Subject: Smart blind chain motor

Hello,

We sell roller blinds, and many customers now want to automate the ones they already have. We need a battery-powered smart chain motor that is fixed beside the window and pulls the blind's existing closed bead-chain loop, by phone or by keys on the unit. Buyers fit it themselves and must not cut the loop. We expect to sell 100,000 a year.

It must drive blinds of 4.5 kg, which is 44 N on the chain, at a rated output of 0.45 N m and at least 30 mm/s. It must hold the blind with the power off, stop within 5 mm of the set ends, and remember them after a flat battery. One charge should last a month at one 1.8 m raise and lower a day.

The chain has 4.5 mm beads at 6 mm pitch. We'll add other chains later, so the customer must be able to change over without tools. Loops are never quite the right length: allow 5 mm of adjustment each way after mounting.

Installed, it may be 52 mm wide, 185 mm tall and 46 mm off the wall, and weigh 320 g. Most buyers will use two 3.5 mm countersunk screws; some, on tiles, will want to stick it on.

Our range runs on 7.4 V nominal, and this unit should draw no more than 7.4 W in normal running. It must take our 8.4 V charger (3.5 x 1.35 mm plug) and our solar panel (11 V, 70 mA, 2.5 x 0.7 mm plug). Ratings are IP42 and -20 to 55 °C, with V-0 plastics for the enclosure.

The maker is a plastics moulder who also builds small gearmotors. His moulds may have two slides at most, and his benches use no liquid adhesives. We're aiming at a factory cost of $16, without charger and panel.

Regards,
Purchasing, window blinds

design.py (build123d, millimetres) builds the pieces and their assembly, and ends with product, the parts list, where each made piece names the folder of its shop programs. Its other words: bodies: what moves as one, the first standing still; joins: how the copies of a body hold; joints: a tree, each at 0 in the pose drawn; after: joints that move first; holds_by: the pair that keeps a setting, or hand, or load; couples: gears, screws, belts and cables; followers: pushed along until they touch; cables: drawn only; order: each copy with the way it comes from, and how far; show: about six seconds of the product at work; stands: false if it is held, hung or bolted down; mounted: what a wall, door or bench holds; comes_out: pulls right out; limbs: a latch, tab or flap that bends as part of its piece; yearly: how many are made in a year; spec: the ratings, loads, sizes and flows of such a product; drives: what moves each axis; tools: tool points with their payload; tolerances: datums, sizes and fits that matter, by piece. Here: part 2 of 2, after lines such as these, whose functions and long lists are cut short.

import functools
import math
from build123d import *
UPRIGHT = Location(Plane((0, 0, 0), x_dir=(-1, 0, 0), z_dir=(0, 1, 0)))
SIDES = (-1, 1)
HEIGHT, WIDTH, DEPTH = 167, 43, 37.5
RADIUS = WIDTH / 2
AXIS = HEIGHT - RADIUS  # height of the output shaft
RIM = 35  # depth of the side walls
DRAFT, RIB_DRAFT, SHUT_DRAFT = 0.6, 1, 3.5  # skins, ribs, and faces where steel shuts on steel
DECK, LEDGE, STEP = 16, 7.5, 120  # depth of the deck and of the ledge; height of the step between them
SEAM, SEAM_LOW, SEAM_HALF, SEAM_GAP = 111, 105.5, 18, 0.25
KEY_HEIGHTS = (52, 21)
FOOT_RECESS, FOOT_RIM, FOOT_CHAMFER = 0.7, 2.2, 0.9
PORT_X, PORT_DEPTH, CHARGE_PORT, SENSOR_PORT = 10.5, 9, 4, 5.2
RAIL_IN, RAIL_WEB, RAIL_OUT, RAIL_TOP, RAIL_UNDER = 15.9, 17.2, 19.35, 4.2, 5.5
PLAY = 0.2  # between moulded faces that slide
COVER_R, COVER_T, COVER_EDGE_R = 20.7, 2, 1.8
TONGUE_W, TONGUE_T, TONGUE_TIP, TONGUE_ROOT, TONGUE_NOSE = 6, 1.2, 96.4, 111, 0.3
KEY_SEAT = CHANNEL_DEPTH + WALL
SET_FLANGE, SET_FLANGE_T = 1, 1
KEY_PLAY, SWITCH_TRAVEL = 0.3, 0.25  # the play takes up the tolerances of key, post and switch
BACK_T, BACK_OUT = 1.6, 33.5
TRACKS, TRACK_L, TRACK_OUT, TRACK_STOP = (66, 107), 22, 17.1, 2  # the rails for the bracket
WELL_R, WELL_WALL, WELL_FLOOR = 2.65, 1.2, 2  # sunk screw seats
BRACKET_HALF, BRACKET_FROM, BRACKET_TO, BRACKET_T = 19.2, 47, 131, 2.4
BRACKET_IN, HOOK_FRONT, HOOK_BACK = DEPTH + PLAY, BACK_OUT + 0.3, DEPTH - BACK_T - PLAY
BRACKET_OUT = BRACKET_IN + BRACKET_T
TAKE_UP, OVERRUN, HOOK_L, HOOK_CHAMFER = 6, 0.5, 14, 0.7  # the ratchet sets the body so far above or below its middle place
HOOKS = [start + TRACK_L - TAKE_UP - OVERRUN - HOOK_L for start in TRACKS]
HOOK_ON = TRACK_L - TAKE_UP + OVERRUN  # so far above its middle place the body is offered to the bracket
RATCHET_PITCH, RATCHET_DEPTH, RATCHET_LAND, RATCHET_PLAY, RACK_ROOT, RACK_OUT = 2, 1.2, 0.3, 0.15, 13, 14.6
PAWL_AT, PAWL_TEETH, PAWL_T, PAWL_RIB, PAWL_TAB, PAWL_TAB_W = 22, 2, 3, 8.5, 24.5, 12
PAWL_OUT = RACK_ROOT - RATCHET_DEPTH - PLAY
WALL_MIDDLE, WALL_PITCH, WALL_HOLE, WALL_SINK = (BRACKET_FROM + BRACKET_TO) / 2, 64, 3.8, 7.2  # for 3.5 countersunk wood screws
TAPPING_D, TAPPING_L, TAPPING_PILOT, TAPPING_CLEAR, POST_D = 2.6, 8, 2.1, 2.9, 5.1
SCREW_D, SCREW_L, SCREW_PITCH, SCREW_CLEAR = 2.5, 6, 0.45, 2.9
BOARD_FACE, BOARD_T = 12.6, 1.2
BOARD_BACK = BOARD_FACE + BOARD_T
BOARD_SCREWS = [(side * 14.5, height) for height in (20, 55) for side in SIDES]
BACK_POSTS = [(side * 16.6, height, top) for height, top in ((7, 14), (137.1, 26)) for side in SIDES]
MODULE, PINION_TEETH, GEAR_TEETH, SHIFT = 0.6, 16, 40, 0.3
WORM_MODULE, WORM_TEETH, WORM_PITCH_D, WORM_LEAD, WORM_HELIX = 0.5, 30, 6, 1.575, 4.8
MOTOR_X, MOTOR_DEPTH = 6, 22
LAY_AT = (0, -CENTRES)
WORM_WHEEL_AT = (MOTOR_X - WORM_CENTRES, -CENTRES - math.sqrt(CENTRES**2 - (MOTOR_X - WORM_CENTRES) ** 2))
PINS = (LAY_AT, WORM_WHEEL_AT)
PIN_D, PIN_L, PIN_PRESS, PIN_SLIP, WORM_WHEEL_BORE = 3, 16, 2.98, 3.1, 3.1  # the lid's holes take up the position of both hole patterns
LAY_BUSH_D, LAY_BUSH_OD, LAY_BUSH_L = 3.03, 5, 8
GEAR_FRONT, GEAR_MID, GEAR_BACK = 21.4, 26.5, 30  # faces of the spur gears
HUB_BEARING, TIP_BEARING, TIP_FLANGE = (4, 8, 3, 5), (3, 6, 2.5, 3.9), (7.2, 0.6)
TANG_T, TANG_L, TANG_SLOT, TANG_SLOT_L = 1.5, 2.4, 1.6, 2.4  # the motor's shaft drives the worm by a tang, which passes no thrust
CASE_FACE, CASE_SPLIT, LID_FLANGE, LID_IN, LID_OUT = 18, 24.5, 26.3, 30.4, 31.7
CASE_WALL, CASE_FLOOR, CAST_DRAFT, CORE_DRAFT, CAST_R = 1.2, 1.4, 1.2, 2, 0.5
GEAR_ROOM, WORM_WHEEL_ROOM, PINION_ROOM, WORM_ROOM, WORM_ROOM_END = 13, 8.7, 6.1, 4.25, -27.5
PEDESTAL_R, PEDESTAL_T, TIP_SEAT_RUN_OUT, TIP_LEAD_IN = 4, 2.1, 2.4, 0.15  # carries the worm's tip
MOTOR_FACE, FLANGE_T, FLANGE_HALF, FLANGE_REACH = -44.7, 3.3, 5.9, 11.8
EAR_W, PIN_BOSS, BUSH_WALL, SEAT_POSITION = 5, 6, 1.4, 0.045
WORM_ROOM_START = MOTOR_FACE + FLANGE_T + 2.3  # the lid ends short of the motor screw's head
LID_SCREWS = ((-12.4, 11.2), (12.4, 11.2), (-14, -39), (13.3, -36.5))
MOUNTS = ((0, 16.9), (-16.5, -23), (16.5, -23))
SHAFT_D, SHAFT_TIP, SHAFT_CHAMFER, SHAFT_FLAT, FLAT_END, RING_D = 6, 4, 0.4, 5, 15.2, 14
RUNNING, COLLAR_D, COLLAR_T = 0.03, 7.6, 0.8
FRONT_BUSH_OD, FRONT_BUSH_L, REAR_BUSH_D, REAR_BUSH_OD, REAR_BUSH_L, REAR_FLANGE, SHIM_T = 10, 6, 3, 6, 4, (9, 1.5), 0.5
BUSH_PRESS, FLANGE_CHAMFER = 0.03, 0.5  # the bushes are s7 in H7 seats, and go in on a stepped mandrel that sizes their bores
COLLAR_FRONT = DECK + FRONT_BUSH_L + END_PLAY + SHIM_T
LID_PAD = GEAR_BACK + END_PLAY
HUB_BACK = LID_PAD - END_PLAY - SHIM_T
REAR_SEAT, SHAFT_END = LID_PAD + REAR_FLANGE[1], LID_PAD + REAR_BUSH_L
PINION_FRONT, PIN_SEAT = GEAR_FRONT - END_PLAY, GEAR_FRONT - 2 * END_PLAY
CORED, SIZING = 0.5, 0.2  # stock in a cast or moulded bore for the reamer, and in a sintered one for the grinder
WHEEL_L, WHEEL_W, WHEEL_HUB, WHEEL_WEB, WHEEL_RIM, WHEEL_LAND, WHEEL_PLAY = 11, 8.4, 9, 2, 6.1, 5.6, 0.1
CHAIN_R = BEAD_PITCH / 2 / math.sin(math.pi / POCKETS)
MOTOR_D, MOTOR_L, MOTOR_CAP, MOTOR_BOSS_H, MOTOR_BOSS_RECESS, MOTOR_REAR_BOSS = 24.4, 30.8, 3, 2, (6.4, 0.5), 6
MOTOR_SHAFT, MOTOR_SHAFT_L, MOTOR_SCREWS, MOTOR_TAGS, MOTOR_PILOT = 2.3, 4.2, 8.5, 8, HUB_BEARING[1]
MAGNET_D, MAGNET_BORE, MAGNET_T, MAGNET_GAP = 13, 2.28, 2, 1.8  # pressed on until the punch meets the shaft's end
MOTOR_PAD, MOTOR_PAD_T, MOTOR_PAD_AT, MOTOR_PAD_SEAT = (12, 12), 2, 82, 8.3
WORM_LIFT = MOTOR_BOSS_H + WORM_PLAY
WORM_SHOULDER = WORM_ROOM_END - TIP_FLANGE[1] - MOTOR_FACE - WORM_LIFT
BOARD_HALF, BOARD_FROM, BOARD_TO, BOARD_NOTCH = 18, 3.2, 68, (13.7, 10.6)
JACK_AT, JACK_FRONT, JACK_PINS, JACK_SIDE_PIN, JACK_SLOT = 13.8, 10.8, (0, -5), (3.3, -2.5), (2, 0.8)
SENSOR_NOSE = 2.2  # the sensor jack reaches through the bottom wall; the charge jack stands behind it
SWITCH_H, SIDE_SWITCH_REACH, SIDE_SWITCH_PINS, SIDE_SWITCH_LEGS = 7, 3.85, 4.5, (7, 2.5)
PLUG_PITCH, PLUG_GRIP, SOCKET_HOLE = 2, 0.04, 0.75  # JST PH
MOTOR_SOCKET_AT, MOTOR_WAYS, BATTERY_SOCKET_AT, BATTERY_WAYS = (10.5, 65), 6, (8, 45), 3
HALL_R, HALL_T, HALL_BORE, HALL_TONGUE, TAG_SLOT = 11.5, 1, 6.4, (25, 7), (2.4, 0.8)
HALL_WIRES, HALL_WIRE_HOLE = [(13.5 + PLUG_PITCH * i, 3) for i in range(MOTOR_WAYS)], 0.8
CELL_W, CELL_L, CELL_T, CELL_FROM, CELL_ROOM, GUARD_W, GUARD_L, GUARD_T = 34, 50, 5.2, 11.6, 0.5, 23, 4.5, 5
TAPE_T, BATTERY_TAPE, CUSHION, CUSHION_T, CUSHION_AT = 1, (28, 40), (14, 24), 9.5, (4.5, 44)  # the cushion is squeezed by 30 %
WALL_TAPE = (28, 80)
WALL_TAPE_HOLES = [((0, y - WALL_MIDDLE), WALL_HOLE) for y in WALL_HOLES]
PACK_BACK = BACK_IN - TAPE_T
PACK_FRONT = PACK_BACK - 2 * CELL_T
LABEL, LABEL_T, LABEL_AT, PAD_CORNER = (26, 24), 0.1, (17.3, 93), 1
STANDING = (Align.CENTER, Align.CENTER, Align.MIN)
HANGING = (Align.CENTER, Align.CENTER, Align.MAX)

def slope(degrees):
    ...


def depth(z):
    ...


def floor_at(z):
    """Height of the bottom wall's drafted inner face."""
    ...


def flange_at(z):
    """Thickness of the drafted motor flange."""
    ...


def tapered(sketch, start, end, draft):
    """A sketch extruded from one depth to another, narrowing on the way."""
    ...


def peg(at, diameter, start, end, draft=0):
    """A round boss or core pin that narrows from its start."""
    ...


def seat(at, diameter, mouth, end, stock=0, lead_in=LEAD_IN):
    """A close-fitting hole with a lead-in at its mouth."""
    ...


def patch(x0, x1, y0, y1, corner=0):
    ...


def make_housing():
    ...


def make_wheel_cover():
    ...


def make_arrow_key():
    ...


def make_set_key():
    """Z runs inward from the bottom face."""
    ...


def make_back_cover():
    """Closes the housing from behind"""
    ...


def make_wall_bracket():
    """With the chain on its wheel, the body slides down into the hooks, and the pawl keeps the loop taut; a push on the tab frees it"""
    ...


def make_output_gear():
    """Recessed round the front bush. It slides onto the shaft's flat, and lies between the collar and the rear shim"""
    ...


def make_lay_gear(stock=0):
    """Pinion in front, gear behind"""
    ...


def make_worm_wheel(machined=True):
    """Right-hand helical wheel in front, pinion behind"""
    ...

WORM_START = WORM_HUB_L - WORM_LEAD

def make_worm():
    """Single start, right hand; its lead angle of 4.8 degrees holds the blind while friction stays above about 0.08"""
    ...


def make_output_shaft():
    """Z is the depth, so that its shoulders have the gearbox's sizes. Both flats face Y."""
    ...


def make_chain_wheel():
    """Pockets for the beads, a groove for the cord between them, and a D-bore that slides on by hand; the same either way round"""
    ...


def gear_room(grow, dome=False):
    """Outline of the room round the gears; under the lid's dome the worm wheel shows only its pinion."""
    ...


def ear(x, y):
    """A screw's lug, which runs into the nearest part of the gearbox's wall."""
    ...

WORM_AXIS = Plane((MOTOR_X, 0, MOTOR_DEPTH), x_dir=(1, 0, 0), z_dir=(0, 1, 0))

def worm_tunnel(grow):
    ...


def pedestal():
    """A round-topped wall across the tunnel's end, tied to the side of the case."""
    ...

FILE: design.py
def motor_flange():
    front, back, top = MOTOR_DEPTH - FLANGE_REACH, MOTOR_DEPTH + FLANGE_REACH, FLANGE_HALF - 0.4
    with BuildPart() as flange:
        with BuildSketch(Plane.XZ.offset(-MOTOR_FACE)) as outline:
            with Locations((MOTOR_X, 0)):
                Polygon((-top, front), (top, front), (FLANGE_HALF, CASE_SPLIT), (top, back), (-top, back), (-FLANGE_HALF, CASE_SPLIT), align=None)
            fillet([v for v in outline.vertices() if abs(v.Y - CASE_SPLIT) > 1], 4)
        extrude(amount=-FLANGE_T)
        with BuildSketch(Plane.YZ):
            Polygon((MOTOR_FACE, front), (MOTOR_FACE + flange_at(front), front), (MOTOR_FACE + FLANGE_T, CASE_SPLIT), (MOTOR_FACE + flange_at(back), back), (MOTOR_FACE, back), align=None)
        extrude(amount=RADIUS, mode=Mode.INTERSECT)
        with BuildSketch(Plane.XZ.offset(-WORM_ROOM_START)):
            with Locations((MOTOR_X, MOTOR_DEPTH)):
                Circle(WORM_ROOM - 0.1 + CASE_WALL)
        extrude(amount=WORM_ROOM_START - MOTOR_FACE)
    return flange.part


def flange_holes(pilot):
    with BuildPart() as holes:
        with BuildSketch(Plane.XZ.offset(-MOTOR_FACE)):
            with Locations((MOTOR_X, MOTOR_DEPTH)):
                Circle(pilot / 2)
        extrude(amount=MOTOR_FACE - WORM_ROOM_START - 0.3)
        with BuildSketch(Plane.XZ.offset(-MOTOR_FACE)):
            with Locations(*[(MOTOR_X, MOTOR_DEPTH + side * MOTOR_SCREWS) for side in SIDES]):
                Circle(SCREW_CLEAR / 2)
        extrude(amount=-FLANGE_T)
    return holes.part


def cast_form(outline, end, draft, radius):
    """A drafted form that starts at the gearbox's joint and ends in a rounded edge."""
    form = tapered(outline, CASE_SPLIT, end, draft)
    return form.fillet(radius, form.faces().sort_by(Axis.Z)[-1 if end > CASE_SPLIT else 0].edges())


def case_room():
    return cast_form(gear_room(0), CASE_FACE + CASE_FLOOR, CORE_DRAFT, CAST_R) + worm_tunnel(0)


def lid_room():
    over_pedestal = WORM_AXIS * peg((0, 0), 2 * (PEDESTAL_R + 0.25), WORM_ROOM_END - 0.3, WORM_ROOM_END + PEDESTAL_T + 0.3)
    round_flange = peg((0, 0), REAR_FLANGE[0] + 0.6, LID_IN - 0.1, REAR_SEAT, CORE_DRAFT)
    return cast_form(gear_room(0, True), LID_IN, CORE_DRAFT, CAST_R) + worm_tunnel(0) + over_pedestal + round_flange


@functools.cache
def make_gear_case(machined=True):
    """Front half of the gearbox, with the motor's flange"""
    floor, bush_end = CASE_FACE + CASE_FLOOR, DECK + FRONT_BUSH_L
    with BuildPart() as case:
        add(cast_form(gear_room(CASE_WALL), CASE_FACE, CAST_DRAFT, 2 * CAST_R))
        for at in LID_SCREWS:
            add(tapered(ear(*at), CASE_SPLIT, CASE_FACE, CAST_DRAFT))
        add(worm_tunnel(CASE_WALL))
        split(bisect_by=depth(CASE_SPLIT), keep=Keep.BOTTOM)
        add(motor_flange())
        add(case_room(), mode=Mode.SUBTRACT)
        add(peg((0, 0), FRONT_BUSH_OD + 2 * BUSH_WALL + 0.2, floor, bush_end - 0.2, CORE_DRAFT))
        for at in PINS:
            add(peg(at, PIN_BOSS, floor, PIN_SEAT, CORE_DRAFT))
        add(pedestal())
        add(flange_holes(MOTOR_PILOT if machined else MOTOR_PILOT - CORED), mode=Mode.SUBTRACT)
        if machined:
            add(WORM_AXIS * seat((0, 0), MOTOR_PILOT, MOTOR_FACE, WORM_ROOM_START), mode=Mode.SUBTRACT)
            add(WORM_AXIS * seat((0, 0), TIP_BEARING[1], WORM_ROOM_END, WORM_ROOM_END + PEDESTAL_T + TIP_SEAT_RUN_OUT, lead_in=TIP_LEAD_IN), mode=Mode.SUBTRACT)
            add(seat((0, 0), FRONT_BUSH_OD, CASE_FACE, bush_end, lead_in=FLANGE_CHAMFER), mode=Mode.SUBTRACT)
            for at in PINS:
                add(seat(at, PIN_PRESS, PIN_SEAT, CASE_FACE), mode=Mode.SUBTRACT)
            for at in LID_SCREWS:
                add(peg(at, SCREW_D, CASE_FACE, CASE_SPLIT), mode=Mode.SUBTRACT)
        else:
            add(peg((0, 0), FRONT_BUSH_OD - CORED, bush_end, CASE_FACE, CORE_DRAFT), mode=Mode.SUBTRACT)
    return case.part


@functools.cache
def make_gear_lid(machined=True):
    """Rear half of the gearbox; its three long ears fix it in the housing"""
    with BuildPart() as lid:
        add(worm_tunnel(CASE_WALL))
        split(bisect_by=depth(CASE_SPLIT), keep=Keep.TOP)
        for outline in (gear_room(CASE_WALL), *[ear(*at) for at in LID_SCREWS + MOUNTS]):
            add(tapered(outline, CASE_SPLIT, LID_FLANGE, CAST_DRAFT))
        add(cast_form(gear_room(CASE_WALL, True), LID_OUT, CAST_DRAFT, 2 * CAST_R))
        add(peg((0, 0), REAR_FLANGE[0] + 0.6 + 2 * CASE_WALL, LID_IN, REAR_SEAT + CASE_WALL, CORE_DRAFT))
        add(peg((0, 0), REAR_BUSH_OD + 2 * BUSH_WALL + 0.2, REAR_SEAT, SHAFT_END, CORE_DRAFT))
        add(lid_room(), mode=Mode.SUBTRACT)
        half = FLANGE_HALF + PLAY
        add(tapered(patch(MOTOR_X - half, MOTOR_X + half, MOTOR_FACE, WORM_ROOM_START + 0.1), CASE_SPLIT, LID_FLANGE + 2, 0), mode=Mode.SUBTRACT)
        for at in PINS:
            add(peg(at, PIN_BOSS, LID_PAD, CASE_FACE + PIN_L, CORE_DRAFT))
        for at in LID_SCREWS + MOUNTS:
            add(peg(at, SCREW_CLEAR, CASE_SPLIT, LID_FLANGE), mode=Mode.SUBTRACT)
        if machined:
            add(seat((0, 0), REAR_BUSH_OD, REAR_SEAT, SHAFT_END, lead_in=FLANGE_CHAMFER), mode=Mode.SUBTRACT)
            for at in PINS:
                add(seat(at, PIN_SLIP, LID_PAD, SHAFT_END), mode=Mode.SUBTRACT)
        else:
            add(peg((0, 0), REAR_BUSH_OD - CORED, REAR_SEAT, SHAFT_END, CORE_DRAFT), mode=Mode.SUBTRACT)
    return lid.part


SIDE_SWITCH_AT = floor_at(PORT_DEPTH) + SET_FLANGE_T + KEY_PLAY + SIDE_SWITCH_REACH


def plug_pins(ways):
    return [(k - (ways - 1) / 2) * PLUG_PITCH for k in range(ways)]


def main_board_outline():
    notch_x, notch_y = BOARD_NOTCH
    with BuildSketch() as outline:
        Polygon((-notch_x, BOARD_FROM), (notch_x, BOARD_FROM), (notch_x, notch_y), (BOARD_HALF, notch_y), (BOARD_HALF, BOARD_TO),
                (-BOARD_HALF, BOARD_TO), (-BOARD_HALF, notch_y), (-notch_x, notch_y), align=None)
        fillet(outline.vertices(), 1)
    return outline.sketch


@functools.cache
def make_main_board():
    """Controller, radio, bridge, keys and both inputs"""
    with BuildPart() as board:
        with BuildSketch():
            add(main_board_outline())
            with Locations(*BOARD_SCREWS):
                Circle(TAPPING_CLEAR / 2, mode=Mode.SUBTRACT)
            with Locations(*[(side * PORT_X, JACK_AT + y) for side in SIDES for y in JACK_PINS]):
                SlotOverall(*JACK_SLOT, mode=Mode.SUBTRACT)
            with Locations((JACK_SIDE_PIN[0] - PORT_X, JACK_AT + JACK_SIDE_PIN[1])):
                SlotOverall(*JACK_SLOT, rotation=90, mode=Mode.SUBTRACT)
            with Locations(*[(side * SIDE_SWITCH_PINS / 2, SIDE_SWITCH_AT) for side in SIDES]):
                Circle(0.5, mode=Mode.SUBTRACT)
            with Locations(*[(side * SIDE_SWITCH_LEGS[0] / 2, SIDE_SWITCH_AT + SIDE_SWITCH_LEGS[1]) for side in SIDES]):
                Circle(0.65, mode=Mode.SUBTRACT)
            for (x, y), ways in ((MOTOR_SOCKET_AT, MOTOR_WAYS), (BATTERY_SOCKET_AT, BATTERY_WAYS)):
                with Locations(*[(x + pin, y) for pin in plug_pins(ways)]):
                    Circle(SOCKET_HOLE / 2, mode=Mode.SUBTRACT)
        extrude(amount=BOARD_T)
    return board.part


def hall_board_outline():
    with BuildSketch() as outline:
        Circle(HALL_R)
        with Locations((0, HALL_WIRES[0][1])):
            Rectangle(*HALL_TONGUE, align=(Align.MIN, Align.CENTER))
        fillet(outline.vertices(), 1)
        Circle(HALL_BORE / 2, mode=Mode.SUBTRACT)
    return outline.sketch


@functools.cache
def make_hall_board():
    """Two Hall latches in quadrature, soldered to the motor's tags"""
    with BuildPart() as board:
        with BuildSketch():
            add(hall_board_outline())
            with Locations(*[(side * MOTOR_TAGS, 0) for side in SIDES]):
                SlotOverall(*TAG_SLOT, rotation=90, mode=Mode.SUBTRACT)
            with Locations(*HALL_WIRES):
                Circle(HALL_WIRE_HOLE / 2, mode=Mode.SUBTRACT)
        extrude(amount=HALL_T)
    return board.part


def die_cut(size, thickness, holes=()):
    with BuildPart() as pad:
        with BuildSketch():
            RectangleRounded(*size, PAD_CORNER)
            for at, diameter in holes:
                with Locations(at):
                    Circle(diameter / 2, mode=Mode.SUBTRACT)
        extrude(amount=thickness)
    return pad.part


def make_battery_tape():
    return die_cut(BATTERY_TAPE, TAPE_T)


def make_battery_cushion():
    return die_cut(CUSHION, CUSHION_T)


def make_motor_pad():
    return die_cut(MOTOR_PAD, MOTOR_PAD_T)


def make_wall_tape():
    return die_cut(WALL_TAPE, TAPE_T, WALL_TAPE_HOLES)


def make_warning_label():
    return die_cut(LABEL, LABEL_T)


# Bought parts


def make_motor():
    with BuildPart() as motor:
        Cylinder(MOTOR_D / 2, MOTOR_L - MOTOR_CAP, align=HANGING)
        fillet(motor.edges().sort_by(Axis.Z)[-1], 0.9)
        Cylinder(MOTOR_D / 2 - 0.4, MOTOR_L, align=HANGING)
        Cylinder((MOTOR_PILOT - RUNNING) / 2, MOTOR_BOSS_H, align=STANDING)
        with Locations((0, 0, MOTOR_BOSS_H)):
            Cylinder(MOTOR_BOSS_RECESS[0] / 2, MOTOR_BOSS_RECESS[1], align=HANGING, mode=Mode.SUBTRACT)
        with Locations((0, 0, -MOTOR_L)):
            Cylinder(MOTOR_REAR_BOSS / 2, 1.5, align=HANGING)
            with Locations(*[(side * MOTOR_TAGS, 0) for side in SIDES]):
                Box(0.4, 1.8, 3, align=HANGING)
        Cylinder(MOTOR_SHAFT / 2 + 0.02, 3 * MOTOR_L, mode=Mode.SUBTRACT)
        with Locations(*[(0, side * MOTOR_SCREWS) for side in SIDES]):
            Cylinder(SCREW_D / 2, 4, align=HANGING, mode=Mode.SUBTRACT)
    return motor.part


def make_motor_shaft():
    with BuildPart() as shaft:
        add(peg((0, 0), MOTOR_SHAFT, -MOTOR_L - HALL_T - MAGNET_GAP - MAGNET_T, MOTOR_SHAFT_L))
        chamfer(shaft.edges().filter_by(GeomType.CIRCLE), 0.2)
        with Locations(*[(0, side * (TANG_T + MOTOR_SHAFT) / 2, MOTOR_SHAFT_L) for side in SIDES]):
            Box(MOTOR_SHAFT, MOTOR_SHAFT, TANG_L, align=HANGING, mode=Mode.SUBTRACT)
    return shaft.part


def ring(bore, outside, length, edge=0):
    with BuildPart() as part:
        Cylinder(outside / 2, length, align=STANDING)
        Cylinder(bore / 2, length, align=STANDING, mode=Mode.SUBTRACT)
        if edge:
            chamfer(part.edges().filter_by(GeomType.CIRCLE), edge)
    return part.part


def make_encoder_magnet():
    return ring(MAGNET_BORE, MAGNET_D, MAGNET_T, 0.2)


def inner_ring(bore, outside, width, shoulder):
    return ring(bore, shoulder, width, 0.1)


def outer_ring(bore, outside, width, shoulder, flange=None):
    """With its balls, and its shields, which lie below the faces."""
    with BuildPart() as part:
        add(ring(shoulder + 0.1, outside, width, 0.1))
        if flange:
            add(ring(outside - 0.4, *flange))
        for face, way in ((0, 1), (width, -1)):
            add(peg((0, 0), outside - (shoulder - bore), face, face + way * 0.2), mode=Mode.SUBTRACT)
    return part.part


def make_hub_bearing_inner():
    return inner_ring(*HUB_BEARING)


def make_hub_bearing_outer():
    return outer_ring(*HUB_BEARING)


def make_tip_bearing_inner():
    return inner_ring(*TIP_BEARING)


def make_tip_bearing_outer():
    return outer_ring(*TIP_BEARING, TIP_FLANGE)


def make_front_shim():
    return ring(SHAFT_D, 2 * SHAFT_D, SHIM_T)


def make_rear_shim():
    return ring(REAR_BUSH_D, 2 * REAR_BUSH_D, SHIM_T)


def make_lay_bush():
    return ring(LAY_BUSH_D, LAY_BUSH_OD + BUSH_PRESS, LAY_BUSH_L, 0.2)


def flanged_bush(bore, outside, length, flange, flange_t, edge):
    with BuildPart() as bush:
        Cylinder(flange / 2, flange_t, align=STANDING)
        with Locations((0, 0, flange_t)):
            Cylinder((outside + BUSH_PRESS) / 2, length, align=HANGING)
        Hole(bore / 2)
        rims = bush.edges().filter_by(GeomType.CIRCLE).group_by(Axis.Z)
        chamfer(rims[0] + rims[-1], edge)
    return bush.part


def make_front_bush():
    return flanged_bush(SHAFT_D, FRONT_BUSH_OD, FRONT_BUSH_L, RING_D, CASE_FACE - DECK, 0.3)


def make_rear_bush():
    return flanged_bush(REAR_BUSH_D, REAR_BUSH_OD, REAR_BUSH_L, *REAR_FLANGE, 0.2)


def make_gear_pin():
    with BuildPart() as pin:
        Cylinder(PIN_D / 2, PIN_L, align=STANDING)
        chamfer(pin.edges().filter_by(GeomType.CIRCLE), 0.3)
    return pin.part


def pan_screw(diameter, length, head, height, point, tip):
    with BuildPart() as screw:
        with BuildSketch(Plane.XZ):
            with BuildLine():
                Polyline((0.3 * head, height), (0, height), (0, -length), (tip / 2, -length), (diameter / 2, point - length), (diameter / 2, 0), (head / 2, 0), (head / 2, height / 2))
                RadiusArc((head / 2, height / 2), (0.3 * head, height), -0.3 * head)
            make_face()
        revolve(axis=Axis.Z)
        with Locations((0, 0, height)):
            Box(diameter, 0.6, 1.2, align=HANGING, mode=Mode.SUBTRACT)
            Box(0.6, diameter, 1.2, align=HANGING, mode=Mode.SUBTRACT)
    return screw.part


def make_tapping_screw():
    return pan_screw(TAPPING_D, TAPPING_L, 4.9, 2.15, 2.1, 0.5)


def make_machine_screw():
    return pan_screw(SCREW_D, SCREW_L, 5, 2.1, 0.3, 1.9)


def make_battery_cells():
    with BuildPart() as cells:
        with BuildSketch(Plane.XZ):
            with GridLocations(0, CELL_T, 1, 2):
                RectangleRounded(CELL_W, CELL_T, 1.5)
            Rectangle(CELL_W - 1, CELL_T)
        extrude(amount=-CELL_L)
    return cells.part


def make_protection_board():
    with BuildPart() as guard:
        Box(GUARD_W, GUARD_L, GUARD_T, align=(Align.CENTER, Align.MAX, Align.CENTER))
        fillet(guard.faces().sort_by(Axis.Y)[0].edges(), 0.5)
    return guard.part


def make_key_switch():
    with BuildPart() as body:
        Box(6, 6, 3.5, align=STANDING)
        with GridLocations(7.5, 4.5, 2, 2):
            Box(1.5, 0.7, 0.3, align=STANDING)
        add(peg((0, 0), 3.7, 3.5, 2.2), mode=Mode.SUBTRACT)
    return body.part


def make_key_plunger():
    with BuildPart() as plunger:
        add(peg((0, 0), 3.5, 2.7, SWITCH_H))
        chamfer(plunger.edges().sort_by(Axis.Z)[-1], 0.15)
    return plunger.part


SIDE_SWITCH_AXIS = Plane((0, 0, BOARD_FACE - PORT_DEPTH), x_dir=(1, 0, 0), z_dir=(0, -1, 0))


def make_set_switch():
    with BuildPart() as body:
        with Locations((0, -2.6, 0)):
            Box(7.4, 3.8, 6.8, align=(Align.CENTER, Align.MIN, Align.MIN))
        with Locations(*[(side * SIDE_SWITCH_LEGS[0] / 2, 1.2, 0) for side in SIDES]):
            Box(0.4, 2.4, 4, align=(Align.CENTER, Align.MIN, Align.MIN))
        with Locations(*[(side * SIDE_SWITCH_LEGS[0] / 2, SIDE_SWITCH_LEGS[1]) for side in SIDES]):
            Box(0.4, 1, 3, align=HANGING)
        with Locations(*[(side * SIDE_SWITCH_PINS / 2, 0) for side in SIDES]):
            Box(0.7, 0.3, 3, align=HANGING)
        add(SIDE_SWITCH_AXIS * peg((0, 0), 3.6, -SWITCH_TRAVEL, 3), mode=Mode.SUBTRACT)
    return body.part


def make_set_plunger():
    with BuildPart() as plunger:
        add(SIDE_SWITCH_AXIS * peg((0, 0), 3.5, 0, SIDE_SWITCH_REACH))
        chamfer(plunger.edges().sort_by(Axis.Y)[0], 0.15)
    return plunger.part


JACK_AXIS = Plane((0, -JACK_FRONT, BOARD_FACE - PORT_DEPTH), x_dir=(1, 0, 0), z_dir=(0, 1, 0))


def jack_body(width, mouth, nose):
    """The centre pin's terminal lies at the origin, and the plug enters along Y."""
    with BuildPart() as body:
        with Locations((0, -JACK_FRONT)):
            Box(width, 2.5, 6.5, align=(Align.CENTER, Align.MIN, Align.MIN))
            Box(width, 11.5, BOARD_FACE - PORT_DEPTH, align=(Align.CENTER, Align.MIN, Align.MIN))
        add(JACK_AXIS * peg((0, 0), width - 1.2, -nose, 11.5))
        with Locations(JACK_SIDE_PIN):
            Box(0.6, 1.6, 6, mode=Mode.SUBTRACT)
        add(JACK_AXIS * peg((0, 0), mouth, -nose, 8.5), mode=Mode.SUBTRACT)
    return body.part


def jack_contacts(pin, nose, switched):
    with BuildPart() as metal:
        add(JACK_AXIS * peg((0, 0), pin, 1 - nose, 8.5))
        with Locations(*[(0, y) for y in JACK_PINS]):
            Box(1.6, 0.3, 3, align=HANGING)
        if switched:
            with Locations(JACK_SIDE_PIN):
                Box(0.3, 1.6, 6)
    return metal.part


def make_charge_jack():
    return jack_body(6.4, 3.9, 0)  # for a barrel plug 3.5 x 1.35


def make_charge_jack_contacts():
    return jack_contacts(1.3, 0, True)


def make_sensor_jack():
    return jack_body(6, 2.8, SENSOR_NOSE)  # for a barrel plug 2.5 x 0.7


def make_sensor_jack_contacts():
    return jack_contacts(0.65, SENSOR_NOSE, False)


def plug_body(ways, grip=0):
    """A JST PH housing with its polarising rib; its wires leave at the top."""
    with BuildPart() as plug:
        with Locations((0, 0.5, 1.2)):
            Box(ways * PLUG_PITCH + 0.8 + grip, 3.4 + grip, 6.8, align=STANDING)
        with Locations((0, -1.45, 1.2)):
            Box(ways * PLUG_PITCH - 3, 0.5, 6.8, align=STANDING)
        with Locations((0, 0.55, 7)):
            Box(ways * PLUG_PITCH + 1.8, 4.5, 1, align=STANDING)
    return plug.part


SIDE_ENTRY = Location(Plane((0, 1.35, 2.1), x_dir=(1, 0, 0), z_dir=(0, -1, 0)))


def make_motor_socket():
    with BuildPart() as socket:
        with Locations((0, 0.55)):
            Box(MOTOR_WAYS * PLUG_PITCH + 1.9, 4.5, 6, align=STANDING)
        with Locations(*[(x, 0) for x in plug_pins(MOTOR_WAYS)]):
            Box(0.5, 0.5, 3, align=HANGING)
        add(plug_body(MOTOR_WAYS), mode=Mode.SUBTRACT)
    return socket.part


def make_motor_plug():
    return plug_body(MOTOR_WAYS, PLUG_GRIP)


def make_battery_socket():
    with BuildPart() as socket:
        with Locations((0, 1.35)):
            Box(BATTERY_WAYS * PLUG_PITCH + 1.9, 7.6, 4.8, align=(Align.CENTER, Align.MAX, Align.MIN))
        with Locations(*[(x, 0) for x in plug_pins(BATTERY_WAYS)]):
            Box(0.5, 0.5, 3, align=HANGING)
        add(SIDE_ENTRY * Pos(Z=1.6) * plug_body(BATTERY_WAYS), mode=Mode.SUBTRACT)
    return socket.part


def make_battery_plug():
    return plug_body(BATTERY_WAYS, PLUG_GRIP)


# Places


def meshed(driver, turn, teeth, follower, follower_teeth):
    """The turn at which a gear's gaps meet its neighbour's teeth."""
    line = math.degrees(math.atan2(follower[1] - driver[1], follower[0] - driver[0]))
    return line + 180 + 180 / follower_teeth + (line - turn) * teeth / follower_teeth


def spot(x, y, z):
    """A point of the bench frame in the upright product."""
    return [-x, z, y]


GEARBOX = UPRIGHT * Pos(0, AXIS)
UPWARD = Rot(-90, 0, 0)
MOTOR = GEARBOX * Pos(MOTOR_X, MOTOR_FACE, MOTOR_DEPTH) * UPWARD
HALL = MOTOR * Pos(Z=-MOTOR_L) * Rot(0, 180, 0)
BOARD = Pos(0, BOARD_BACK, 0) * Rot(90, 0, 0)
PARTS = BOARD * Pos(Z=BOARD_T)
MOTOR_SOCKET = UPRIGHT * Pos(-MOTOR_SOCKET_AT[0], MOTOR_SOCKET_AT[1], BOARD_BACK)
BATTERY_SOCKET = UPRIGHT * Pos(-BATTERY_SOCKET_AT[0], BATTERY_SOCKET_AT[1], BOARD_BACK)
BATTERY_PLUG = BATTERY_SOCKET * SIDE_ENTRY * Pos(Z=1.6)
LAY_TURN = meshed((0, 0), 0, GEAR_TEETH, LAY_AT, PINION_TEETH)
WORM_WHEEL_TURN = meshed(LAY_AT, LAY_TURN, GEAR_TEETH, WORM_WHEEL_AT, PINION_TEETH)
WORM_TURN = 180 - 360 * ((WORM_WHEEL_AT[1] - MOTOR_FACE - WORM_LIFT - WORM_START) / WORM_LEAD + WORM_WHEEL_TURN * WORM_TEETH / 360)
WORM = MOTOR * Pos(Z=WORM_LIFT) * Rot(Z=WORM_TURN)
WHEEL_DEPTH = FLAT_END - WHEEL_L / 2
PACK = UPRIGHT * Pos(0, CELL_FROM, PACK_FRONT + CELL_T)
PACK_MIDDLE = CELL_FROM + CELL_L / 2
KEYS = [UPRIGHT * Location((0, height, 0), (0, 0, turn)) for height, turn in zip(KEY_HEIGHTS, (0, 180))]
LABEL_PLACE = Pos(RADIUS - (RIM - LABEL_AT[0]) * slope(DRAFT), *LABEL_AT) * Rot(Z=-DRAFT) * Location(Plane.YZ)

if __name__ == "__main__":
    tapping_screw, machine_screw, gear_pin = make_tapping_screw(), make_machine_screw(), make_gear_pin()
    key_switch, key_plunger = make_key_switch(), make_key_plunger()
    assembly = Compound(children=[
        UPRIGHT * make_housing(),  # Housing-1
        UPRIGHT * make_wheel_cover(),  # Wheel cover-1
        UPRIGHT * make_back_cover(),  # Back cover-1
        UPRIGHT * make_wall_bracket(),  # Wall bracket-1
        UPRIGHT * Pos(0, WALL_MIDDLE, BRACKET_OUT) * make_wall_tape(),  # Wall tape-1
        LABEL_PLACE * make_warning_label(),  # Warning label-1
        *[place * make_arrow_key() for place in KEYS],  # Arrow key
        Pos(0, PORT_DEPTH, 0) * make_set_key(),  # Set key-1
        GEARBOX * make_gear_case(),  # Gear case-1
        GEARBOX * make_gear_lid(),  # Gear lid-1
        GEARBOX * Pos(Z=CASE_FACE) * Rot(X=180) * make_front_bush(),  # Front bush-1
        GEARBOX * Pos(Z=REAR_SEAT) * Rot(X=180) * make_rear_bush(),  # Rear bush-1
        GEARBOX * Pos(Z=COLLAR_FRONT - SHIM_T) * make_front_shim(),  # Front shim-1
        GEARBOX * Pos(Z=HUB_BACK) * make_rear_shim(),  # Rear shim-1
        *[GEARBOX * Pos(x, y, CASE_FACE) * gear_pin for x, y in PINS],  # Gear pin
        GEARBOX * make_output_shaft(),  # Output shaft-1
        GEARBOX * make_output_gear(),  # Output gear-1
        GEARBOX * Pos(Z=WHEEL_DEPTH) * make_chain_wheel(),  # Chain wheel-1
        GEARBOX * Pos(*LAY_AT) * Rot(Z=LAY_TURN) * make_lay_gear(),  # Lay gear-1
        GEARBOX * Pos(*LAY_AT, (PINION_FRONT + GEAR_BACK - LAY_BUSH_L) / 2) * make_lay_bush(),  # Lay bush-1
        GEARBOX * Pos(*WORM_WHEEL_AT) * Rot(Z=WORM_WHEEL_TURN) * make_worm_wheel(),  # Worm wheel-1
        WORM * make_worm(),  # Worm-1
        WORM * make_hub_bearing_inner(),  # Hub bearing inner-1
        WORM * make_hub_bearing_outer(),  # Hub bearing outer-1
        WORM * Pos(Z=WORM_SHOULDER) * make_tip_bearing_inner(),  # Tip bearing inner-1
        WORM * Pos(Z=WORM_SHOULDER) * make_tip_bearing_outer(),  # Tip bearing outer-1
        MOTOR * make_motor(),  # Motor-1
        MOTOR * Rot(Z=WORM_TURN) * make_motor_shaft(),  # Motor shaft-1
        HALL * make_hall_board(),  # Hall board-1
        HALL * Pos(Z=HALL_T + MAGNET_GAP) * make_encoder_magnet(),  # Encoder magnet-1
        UPRIGHT * Pos(MOTOR_X, MOTOR_PAD_AT, MOTOR_PAD_SEAT) * make_motor_pad(),  # Motor pad-1
        BOARD * make_main_board(),  # Main board-1
        *[PARTS * Pos(0, height) * key_switch for height in KEY_HEIGHTS],  # Key switch
        *[PARTS * Pos(0, height) * key_plunger for height in KEY_HEIGHTS],  # Key plunger
        PARTS * Pos(0, SIDE_SWITCH_AT) * make_set_switch(),  # Set switch-1
        PARTS * Pos(0, SIDE_SWITCH_AT) * make_set_plunger(),  # Set plunger-1
        PARTS * Pos(-PORT_X, JACK_AT) * make_charge_jack(),  # Charge jack-1
        PARTS * Pos(-PORT_X, JACK_AT) * make_charge_jack_contacts(),  # Charge jack contacts-1
        PARTS * Pos(PORT_X, JACK_AT) * make_sensor_jack(),  # Sensor jack-1
        PARTS * Pos(PORT_X, JACK_AT) * make_sensor_jack_contacts(),  # Sensor jack contacts-1
        MOTOR_SOCKET * make_motor_socket(),  # Motor socket-1
        MOTOR_SOCKET * make_motor_plug(),  # Motor plug-1
        BATTERY_SOCKET * make_battery_socket(),  # Battery socket-1
        BATTERY_PLUG * make_battery_plug(),  # Battery plug-1
        PACK * make_battery_cells(),  # Battery cells-1
        PACK * make_protection_board(),  # Protection board-1
        UPRIGHT * Pos(0, PACK_MIDDLE, PACK_BACK) * make_battery_tape(),  # Battery tape-1
        UPRIGHT * Pos(*CUSHION_AT, BOARD_BACK) * make_battery_cushion(),  # Battery cushion-1
        *[UPRIGHT * Pos(x, y, BOARD_BACK) * tapping_screw for x, y in BOARD_SCREWS],  # Tapping screw
        *[GEARBOX * Pos(x, y, LID_FLANGE) * tapping_screw for x, y in MOUNTS],  # Tapping screw

        *[UPRIGHT * Pos(x, y, top + WELL_FLOOR) * tapping_screw for x, y, top in BACK_POSTS],  # Tapping screw
        *[MOTOR * Pos(0, side * MOTOR_SCREWS, flange_at(MOTOR_DEPTH - side * MOTOR_SCREWS)) * machine_screw for side in SIDES],  # Machine screw, thread lock
        *[GEARBOX * Pos(x, y, LID_FLANGE) * machine_screw for x, y in LID_SCREWS],  # Machine screw, thread lock
    ])


def copies(name, first, last):
    return [f"{name}-{k}" for k in range(first, last + 1)]


def point(place, x=0, y=0, z=0):
    return list((place * Pos(x, y, z)).position)


def wire(colour, *points):
    return {"d": 1, "finish": f"{colour} pvc", "through": [["frame", at, way] for at, way in points]}


def motor_wire(k, colour):
    """From the plug back, up beside the motor, and in a service loop down into the Hall board."""
    start, end = point(MOTOR_SOCKET, -plug_pins(MOTOR_WAYS)[k], 0, 8), point(HALL, *HALL_WIRES[k])
    rear, turn = 27.5, 84
    return wire(colour, (start, BACKWARD), ([start[0] + 0.6, rear, start[2] + 5.5], UP), ([start[0] + 1, rear, turn], UP),
                ([end[0], (rear + end[1]) / 2, turn + (rear - end[1]) / 2], FORWARD), ([end[0], end[1], turn], DOWN), (end, DOWN))


def battery_wire(k, colour):
    """The pack's lead is 90 long, so that the back cover can lie beside the housing; it folds twice between the cells and the main board."""
    end = point(BATTERY_PLUG, plug_pins(BATTERY_WAYS)[k], 0.5, 8)
    start = [-8 - k * 1.2, PACK_FRONT + CELL_T - GUARD_T / 2, CELL_FROM - GUARD_L / 2]
    lane, bend, turn = PACK_FRONT - 1.2 * (k + 1), 3.3, 12
    rows = [start[2] + 2 * bend * row for row in range(3)]
    return wire(colour, (start, FORWARD), ([start[0] + bend, lane, rows[0]], RIGHT), ([turn - bend, lane, rows[0]], RIGHT), ([turn, lane, rows[0] + bend], UP),
                ([turn - bend, lane, rows[1]], LEFT), ([bend - turn, lane, rows[1]], LEFT), ([-turn, lane, rows[1] + bend], UP),
                ([bend - turn, lane, rows[2]], RIGHT), ([end[0] - bend, lane, rows[2]], RIGHT), ([end[0], lane, rows[2] + bend], UP), (end, UP))


def made(folder, material, finish):
    return {"folder": folder, "material": material, "finish": finish}


def bought(name, material, finish, grams, **more):
    return {"bought": name, "material": material, "finish": finish, "grams": grams, **more}


UP, DOWN, BACKWARD, FORWARD, RIGHT, LEFT = [0, 0, 1], [0, 0, -1], [0, 1, 0], [0, -1, 0], [1, 0, 0], [-1, 0, 0]
WHITE, SHELL_ABS = "#ececea plastic", "ABS V0"
MOTOR_NAME = "brushed DC motor 370, 7.4 V, 9500 rpm, 6.5 mN m at 1 A, 2 ohm, with tang and rear shaft"
HUB_BEARING_NAME = "ball bearing MR84ZZ, 4 x 8 x 3"
TIP_BEARING_NAME = "flanged ball bearing MF63ZZ, 3 x 6 x 2.5, flange 7.2 x 0.6"
BATTERY_NAME = "lithium polymer battery pack 2S 503450, 7.4 V 1 Ah, with protection board and thermistor"
KEY_SWITCH_NAME = "tactile switch 6 x 6 x 7, surface mount, 3 N"
SET_SWITCH_NAME = "tactile switch 6 x 6, right angle, through-hole, 3 N"
CHARGE_JACK_NAME = "DC barrel socket 3.5 x 1.35, for boards, 12 V 1 A"
SENSOR_JACK_NAME = "DC barrel socket 2.5 x 0.7, for boards, 16 V 0.5 A"
SPUR_RATIO = GEAR_TEETH / PINION_TEETH
KEY_STROKE = KEY_PLAY + SWITCH_TRAVEL
COVER_STROKE, BRACKET_STROKE = HEIGHT - SEAM_LOW, HOOKS[1] + HOOK_L - TRACKS[0]
TONGUE_BEND, PAWL_BEND = 6, 3

product = {
    "name": "Smart blind chain motor",
    "yearly": 100000,
    "pieces": {
        "Housing": made("housing", SHELL_ABS, WHITE),
        "Wheel cover": made("wheel_cover", SHELL_ABS, WHITE),
        "Back cover": made("back_cover", SHELL_ABS, WHITE),
        "Wall bracket": made("wall_bracket", SHELL_ABS, WHITE),
        "Arrow key": made("arrow_key", SHELL_ABS, WHITE),
        "Set key": made("set_key", SHELL_ABS, WHITE),
        "Chain wheel": made("chain_wheel", "acetal (POM)", "white plastic"),
        # Case and lid are Zamak 3, and the steel gears a sintered iron-copper-carbon grade
        "Gear case": {**made("gear_case", "zinc", "zinc"),
                      "threads": [{"male": False, "d": SCREW_D, "pitch": SCREW_PITCH, "from": [x, y, CASE_SPLIT], "to": [x, y, CASE_FACE]} for x, y in LID_SCREWS]},
        "Gear lid": made("gear_lid", "zinc", "zinc"),
        "Output shaft": made("output_shaft", "stainless steel 303", "stainless steel"),
        "Output gear": made("output_gear", "sintered steel", "steel"),
        "Lay gear": made("lay_gear", "sintered steel", "steel"),
        "Worm wheel": made("worm_wheel", "acetal (POM)", "white plastic"),
        "Worm": made("worm", "brass C360", "brass"),
        "Main board": made("main_board", "FR4", "green"),
        "Hall board": made("hall_board", "FR4", "green"),
        # The two tapes are double-sided acrylic foam, cushion and pad self-adhesive polyurethane foam
        "Battery tape": made("battery_tape", "foam", "black foam"),
        "Battery cushion": made("battery_cushion", "foam", "black foam"),
        "Motor pad": made("motor_pad", "foam", "black foam"),
        "Wall tape": made("wall_tape", "foam", "grey foam"),
        "Warning label": made("warning_label", "PET", "white plastic"),
        "Motor": bought(MOTOR_NAME, "steel", "zinc steel", 50, threads=[
            {"male": False, "d": SCREW_D, "pitch": SCREW_PITCH, "from": [0, side * MOTOR_SCREWS, 0], "to": [0, side * MOTOR_SCREWS, -4]} for side in SIDES]),
        "Motor shaft": bought(MOTOR_NAME, "steel", "steel", 1.3),
        "Encoder magnet": bought("encoder magnet ring 13 x 2.28 x 2, bonded ferrite, 6 poles", "bonded ferrite", "black", 0.9),
        "Hub bearing inner": bought(HUB_BEARING_NAME, "bearing steel", "steel", 0.16),
        "Hub bearing outer": bought(HUB_BEARING_NAME, "bearing steel", "steel", 0.44),
        "Tip bearing inner": bought(TIP_BEARING_NAME, "bearing steel", "steel", 0.09),
        "Tip bearing outer": bought(TIP_BEARING_NAME, "bearing steel", "steel", 0.25),
        # The bushes' oil and the gears' grease are synthetic grades for -20 C
        "Front bush": bought("flanged sintered bush 6 x 10 x 6, flange 14 x 2", "sintered iron, oil-soaked", "blackened steel", 2.7),
        "Rear bush": bought("flanged sintered bush 3 x 6 x 4, flange 9 x 1.5", "sintered bronze, oil-soaked", "bronze", 0.9),
        "Lay bush": bought("sintered bronze bush 3 E7 x 5 x 8", "sintered bronze, oil-soaked", "bronze", 0.65),
        "Front shim": bought("shim ring 6 x 12 x 0.5, steel, DIN 988", "steel", "steel", 0.33),
        "Rear shim": bought("shim ring 3 x 6 x 0.5, steel, DIN 988", "steel", "steel", 0.08),
        "Gear pin": bought("hardened dowel pin 3 m6 x 16, steel, ISO 8734", "hardened steel, 60 HRC", "ground steel", 0.89),
        "Battery cells": bought(BATTERY_NAME, "foil pouch, lithium polymer", "silver foil", 38),
        "Protection board": bought(BATTERY_NAME, "circuit board under polyimide tape", "yellow tape", 1.5),
        "Key switch": bought(KEY_SWITCH_NAME, "pa6", "black plastic", 0.25),
        "Key plunger": bought(KEY_SWITCH_NAME, "pom", "grey plastic", 0.06),
        "Set switch": bought(SET_SWITCH_NAME, "pa6", "black plastic", 0.45),
        "Set plunger": bought(SET_SWITCH_NAME, "pom", "grey plastic", 0.05),
        "Charge jack": bought(CHARGE_JACK_NAME, "pbt", "black plastic", 0.41),
        "Charge jack contacts": bought(CHARGE_JACK_NAME, "brass, nickel-plated", "nickel", 0.16),
        "Sensor jack": bought(SENSOR_JACK_NAME, "pbt", "black plastic", 0.4),
        "Sensor jack contacts": bought(SENSOR_JACK_NAME, "brass, nickel-plated", "nickel", 0.05),
        "Motor socket": bought("JST PH socket B6B-PH-K, 6 ways, 2 A", "pa6", "white plastic", 0.35),
        "Motor plug": bought("JST PH plug PHR-6, keyed, 2 A", "pa6", "white plastic", 0.3),
        "Battery socket": bought("JST PH socket S3B-PH-K, 3 ways, 2 A", "pa6", "white plastic", 0.25),
        "Battery plug": bought("JST PH plug PHR-3, keyed, 2 A", "pa6", "white plastic", 0.15),
        "Tapping screw": {"bought": "TAPPING 2.6x8"},
        "Machine screw, thread lock": {"bought": "ISO7045 M2.5x6"},  # a dry patch, since liquid thread lock cracks ABS
    },
    "bodies": {
        "bracket": ["Wall bracket-1", "Wall tape-1"],
        "frame": [*[f"{name}-1" for name in (
            "Housing", "Back cover", "Warning label", "Gear case", "Gear lid", "Front bush", "Rear bush", "Hub bearing outer", "Tip bearing outer", "Motor", "Hall board",
            "Motor pad", "Main board", "Set switch", "Charge jack", "Charge jack contacts", "Sensor jack", "Sensor jack contacts", "Motor socket", "Motor plug",
            "Battery socket", "Battery plug", "Battery cells", "Protection board", "Battery tape", "Battery cushion")],
            *copies("Gear pin", 1, 2), *copies("Key switch", 1, 2), *copies("Tapping screw", 1, 11), *copies("Machine screw, thread lock", 1, 6)],
        "output": ["Output shaft-1", "Output gear-1", "Chain wheel-1", "Front shim-1", "Rear shim-1"],
        "lay gear": ["Lay gear-1", "Lay bush-1"],
        "worm wheel": ["Worm wheel-1"],
        "rotor": ["Motor shaft-1", "Worm-1", "Hub bearing inner-1", "Tip bearing inner-1", "Encoder magnet-1"],
        "cover": ["Wheel cover-1"],
        "up key": ["Arrow key-1"],
        "down key": ["Arrow key-2"],
        "set key": ["Set key-1"],
        "up switch": ["Key plunger-1"],
        "down switch": ["Key plunger-2"],
        "set switch": ["Set plunger-1"],
    },
    "joins": [
        ["Hub bearing inner-1", "Worm-1", "press"], ["Tip bearing inner-1", "Worm-1", "press"], ["Encoder magnet-1", "Motor shaft-1", "press"],
        ["Front bush-1", "Gear case-1", "press"], ["Rear bush-1", "Gear lid-1", "press"], ["Lay bush-1", "Lay gear-1", "press"],
        ["Gear pin-1", "Gear case-1", "press"], ["Gear pin-2", "Gear case-1", "press"],  # down to the anvil on which the case's face lies
        ["Hall board-1", "Motor-1", "solder"],
        *[[part, "Main board-1", "solder"] for part in ("Key switch-1", "Key switch-2", "Set switch-1", "Charge jack contacts-1", "Sensor jack contacts-1", "Motor socket-1", "Battery socket-1")],
        ["Motor plug-1", "Motor socket-1", "press"], ["Battery plug-1", "Battery socket-1", "press"],  # the plugs' own friction locks
        ["Battery tape-1", "Back cover-1", "glue"], ["Battery cells-1", "Battery tape-1", "glue"], ["Battery cushion-1", "Main board-1", "glue"],
        ["Protection board-1", "Battery cells-1", "glue"],  # the pack's maker welds it to the cells' tabs and tapes it
        ["Motor pad-1", "Housing-1", "glue"], ["Warning label-1", "Housing-1", "glue"], ["Wall tape-1", "Wall bracket-1", "glue"],
    ],
    "joints": [
        {"name": "take-up", "type": "slide", "on": "bracket", "moves": "frame", "at": spot(0, WALL_MIDDLE, HOOK_BACK), "axis": UP, "range": [-TAKE_UP - OVERRUN + 0.1, BRACKET_STROKE],
         "comes_out": True, "holds_by": ["pawl", "Back cover-1"]},
        {"name": "chain wheel", "type": "hinge", "on": "frame", "moves": "output", "at": point(GEARBOX, z=CASE_FACE), "axis": BACKWARD},
        {"name": "lay gear", "type": "hinge", "on": "frame", "moves": "lay gear", "at": point(GEARBOX, *LAY_AT, GEAR_MID), "axis": BACKWARD},
        {"name": "worm wheel", "type": "hinge", "on": "frame", "moves": "worm wheel", "at": point(GEARBOX, *WORM_WHEEL_AT, GEAR_MID), "axis": BACKWARD},
        {"name": "rotor", "type": "hinge", "on": "frame", "moves": "rotor", "at": point(MOTOR), "axis": UP},
        {"name": "cover", "type": "slide", "on": "frame", "moves": "cover", "at": spot(0, SEAM, RAIL_UNDER), "axis": UP, "range": [0, COVER_STROKE],
         "comes_out": True, "after": {"tongue": -TONGUE_BEND}, "holds_by": "hand"},  # when shut, the tongue's ramped barb holds it
        *[{"name": f"{key} key", "type": "slide", "on": "frame", "moves": f"{key} key", "at": spot(0, height, KEY_SEAT), "axis": BACKWARD, "range": [0, KEY_STROKE]}
          for key, height in zip(("up", "down"), KEY_HEIGHTS)],
        {"name": "set key", "type": "slide", "on": "frame", "moves": "set key", "at": spot(0, FOOT_RECESS, PORT_DEPTH), "axis": UP, "range": [0, KEY_STROKE]},
        *[{"name": f"{key} switch", "type": "slide", "on": "frame", "moves": f"{key} switch", "at": point(PARTS, 0, height, SWITCH_H), "axis": BACKWARD, "range": [0, SWITCH_TRAVEL]}
          for key, height in zip(("up", "down"), KEY_HEIGHTS)],
        {"name": "set switch", "type": "slide", "on": "frame", "moves": "set switch", "at": spot(0, SIDE_SWITCH_AT, PORT_DEPTH), "axis": UP, "range": [0, SWITCH_TRAVEL]},
    ],
    "limbs": [{"name": "tongue", "of": "Wheel cover-1", "box": [[-TONGUE_W, TONGUE_TIP - 1, 0], [TONGUE_W, SEAM_LOW, RAIL_TOP]],
               "at": spot(0, SEAM_LOW, COVER_T + TONGUE_T / 2), "axis": [-1, 0, 0], "range": [-TONGUE_BEND, 0]},
              {"name": "pawl", "of": "Wall bracket-1", "box": [[0, 0, BACK_OUT], [PAWL_TAB + 1, BRACKET_FROM - 0.5, BRACKET_OUT + 1]],
               "at": spot(PAWL_OUT - PAWL_T / 2, BRACKET_FROM - 0.5, DEPTH), "axis": FORWARD, "range": [0, PAWL_BEND]}],
    "couples": [
        {"follows": "lay gear", "drive": "chain wheel", "ratio": -SPUR_RATIO, "between": ["Lay gear-1", "Output gear-1"]},
        {"follows": "worm wheel", "drive": "lay gear", "ratio": -SPUR_RATIO, "between": ["Worm wheel-1", "Lay gear-1"]},
        {"follows": "rotor", "drive": "worm wheel", "ratio": -WORM_TEETH, "between": ["Worm-1", "Worm wheel-1"]},
    ],
    "followers": [
        {"joint": "pawl", "between": ["pawl", "Back cover-1"], "toward": -1},
        {"joint": "up switch", "between": ["Key plunger-1", "Arrow key-1"], "toward": -1},
        {"joint": "down switch", "between": ["Key plunger-2", "Arrow key-2"], "toward": -1},
        {"joint": "set switch", "between": ["Set plunger-1", "Set key-1"], "toward": -1},
    ],
    # 187.5 to 1 at an efficiency near 0.39: 0.45 N m takes 0.95 A and runs at 37 rpm on 7.4 V, and the governor holds it there on a fuller pack.
    # The peak is that at the bridge's limit of 1.8 A, which a low pack still drives.
    "drives": [{"joint": "chain wheel", "by": ["Motor-1", "Motor shaft-1"], "rated": 0.45, "peak": 0.9, "speed": 222}],
    "tools": [{"on": "Chain wheel-1", "at": point(GEARBOX, CHAIN_R, 0, WHEEL_DEPTH), "payload_kg": 4.5}],
    # Rails: the pack gives 7.4 V (6.6 to 8.4), 1 A running and 1.8 A stalled, through the battery plug (plus, thermistor, minus) and a 2 A resettable fuse.
    # The charge jack takes 8.4 V through a 0.75 A fuse and a MOSFET against a reversed plug; the sensor jack takes 11 V at 70 mA through a blocking diode.
    # Both feed one charger chip (8.4 V, 0.5 A), which reads the thermistor, charges only from 0 to 45 C, and starts a flat pack without the controller.
    # A regulator gives 3.3 V at 20 mA.
    # Motor: the main board's MOSFET bridge (4 A), held to 1.8 A by its shunt, by the red and black wires of the motor plug, through the Hall board to the tags.
    # Encoder: 3.3 V while the motor runs, ground and two Hall signals to the controller, by the other four wires. The keys and the indicator sit on the main board.
    # There is no brake and no stop button: the worm holds the blind only while its friction stays above about 0.08, so a detent must still be added to back it up.
    # The controller cuts the bridge at a limit, on a stall or at a key press.
    "cables": [
        *[motor_wire(k, colour) for k, colour in enumerate(("red", "black", "orange", "yellow", "green", "blue"))],
        *[battery_wire(k, colour) for k, colour in enumerate(("red", "white", "black"))],
    ],
    "order": [
        {"group": "motor", "steps": [
            {"put": ["Motor-1", "Motor shaft-1"]},
            {"put": ["Hall board-1"], "from": DOWN, "travel": 15},
            {"put": ["Encoder magnet-1"], "from": DOWN, "travel": 10}]},
        {"group": "worm", "steps": [
            {"put": ["Worm-1"]},
            {"put": ["Hub bearing inner-1", "Hub bearing outer-1"], "from": DOWN, "travel": 10},
            {"put": ["Tip bearing inner-1", "Tip bearing outer-1"], "from": UP, "travel": 10}]},
        {"group": "output", "steps": [
            {"put": ["Output shaft-1"]},
            {"put": ["Output gear-1"], "from": BACKWARD, "travel": 20},
            {"put": ["Front shim-1"], "from": FORWARD, "travel": 30},
            {"put": ["Rear shim-1"], "from": BACKWARD, "travel": 10}]},
        {"group": "lay", "steps": [
            {"put": ["Lay gear-1"]},
            {"put": ["Lay bush-1"], "from": BACKWARD, "travel": 12}]},
        {"group": "lid", "steps": [
            {"put": ["Gear lid-1"]},
            {"put": ["Rear bush-1"], "from": FORWARD, "travel": 15}]},
        {"group": "gearbox", "steps": [
            {"put": ["Gear case-1"]},
            {"put": ["Front bush-1"], "from": FORWARD, "travel": 15},
            {"put": copies("Gear pin", 1, 2), "from": BACKWARD, "travel": 20},
            {"put": ["@worm"], "from": DOWN, "travel": 25},
            {"put": ["@motor"], "from": DOWN, "travel": 15},
            {"put": copies("Machine screw, thread lock", 1, 2), "from": UP, "travel": 70},
            {"put": ["@output"], "from": BACKWARD, "travel": 35},
            {"put": ["Worm wheel-1"], "from": BACKWARD, "travel": 20},
            {"put": ["@lay"], "from": BACKWARD, "travel": 20},  # then the gears are greased
            {"put": ["@lid"], "from": BACKWARD, "travel": 20},
            {"put": copies("Machine screw, thread lock", 3, 6), "from": BACKWARD, "travel": 20}]},
        {"group": "board", "steps": [
            {"put": ["Main board-1"]},
            {"put": ["Key switch-1", "Key plunger-1"], "from": FORWARD, "travel": 10},
            {"put": ["Key switch-2", "Key plunger-2"], "from": FORWARD, "travel": 10},
            {"put": ["Set switch-1", "Set plunger-1"], "from": FORWARD, "travel": 15},
            {"put": ["Charge jack-1", "Charge jack contacts-1"], "from": FORWARD, "travel": 15},
            {"put": ["Sensor jack-1", "Sensor jack contacts-1"], "from": FORWARD, "travel": 15},
            {"put": ["Motor socket-1", "Battery socket-1"], "from": BACKWARD, "travel": 10}]},
        {"group": "back", "steps": [
            {"put": ["Back cover-1"]},
            {"put": ["Battery tape-1"], "from": FORWARD, "travel": 25},
            {"put": ["Battery cells-1", "Protection board-1"], "from": FORWARD, "travel": 25}]},
        {"group": "bracket", "steps": [
            {"put": ["Wall bracket-1"]},
            {"put": ["Wall tape-1"], "from": BACKWARD, "travel": 10}]},
        {"put": ["Housing-1"]},
        {"put": copies("Arrow key", 1, 2), "from": BACKWARD, "travel": 40},
        {"put": ["Set key-1"], "path": [[0, 0, 5], [0, 40, 0]]},
        {"put": ["@board"], "path": [[0, 0, 2.5], [0, 40, 0]]},
        {"put": copies("Tapping screw", 1, 4), "from": BACKWARD, "travel": 35},
        {"put": ["Motor pad-1"], "from": BACKWARD, "travel": 35},
        {"put": ["@gearbox"], "from": BACKWARD, "travel": 40},
        {"put": copies("Tapping screw", 5, 7), "from": BACKWARD, "travel": 25},
        # Both plugs hang on their leads. The back cover lies beside the housing while the battery's goes in, and the board is still bare round it.
        {"put": ["Motor plug-1"], "from": BACKWARD, "travel": 25},
        {"put": ["Battery plug-1"], "path": [[0, 0, -8], [0, 25, 0]]},
        {"put": ["Battery cushion-1"], "from": BACKWARD, "travel": 35},
        {"put": ["@back"], "from": BACKWARD, "travel": 30},
        {"put": copies("Tapping screw", 8, 11), "from": BACKWARD, "travel": 35},
        {"put": ["Chain wheel-1"], "from": FORWARD, "travel": 20},
        {"put": ["Wheel cover-1"], "from": UP, "travel": 75},
        {"put": ["Warning label-1"], "from": RIGHT, "travel": 10},
        {"put": ["@bracket"], "path": [[0, 0, -HOOK_ON], [0, 15, 0]]},
    ],
    "show": [
        {"move": {"take-up": -2 * RATCHET_PITCH}, "seconds": 0.4},
        {"move": {"tongue": -TONGUE_BEND}, "seconds": 0.1},
        {"move": {"cover": 50}, "seconds": 0.8},
        {"move": {"up key": KEY_STROKE}, "seconds": 0.2},
        {"move": {"up key": 0, "chain wheel": 450}, "seconds": 2.1, "steady": True},
        {"move": {"down key": KEY_STROKE}, "seconds": 0.2},
        {"move": {"down key": 0, "chain wheel": 0}, "seconds": 2.1, "steady": True},
        {"move": {"set key": KEY_STROKE}, "seconds": 0.2},
        {"move": {"set key": 0}, "seconds": 0.2},
        {"move": {"cover": 0}, "seconds": 0.8},
        {"move": {"tongue": 0}, "seconds": 0.1},
    ],
    "tolerances": {
        "Gear case": {"general": "ISO 2768-mK", "datums": [[0, GEAR_ROOM + CASE_WALL / 2, CASE_SPLIT], [FRONT_BUSH_OD / 2, 0, PIN_SEAT]],
                      "features": [{"at": [x, y, CASE_FACE + 1], "size": "H7", "position": SEAT_POSITION} for x, y in ((0, 0), *PINS)]},
        "Gear lid": {"general": "ISO 2768-mK", "datums": [[0, GEAR_ROOM + CASE_WALL / 2, CASE_SPLIT], [REAR_BUSH_OD / 2, 0, SHAFT_END - 1]],
                     "features": [{"at": [x, y, SHAFT_END - 1], "size": "H7", "position": SEAT_POSITION} for x, y in ((0, 0), *PINS)]},
    },
    "stands": False,
    "mounted": ["Wall bracket-1", "Wall tape-1"],
    "spec": {
        "size": [46, None, HEIGHT],
        "grams": 280,
        "volts": 7.4, "watts": 7.4, "ip": 42, "celsius": [-20, 55],
        "loads": [{"on": "Chain wheel-1", "newtons": 44, "way": UP}, {"joint": "chain wheel", "newton_metres": 0.45}],
    },
}
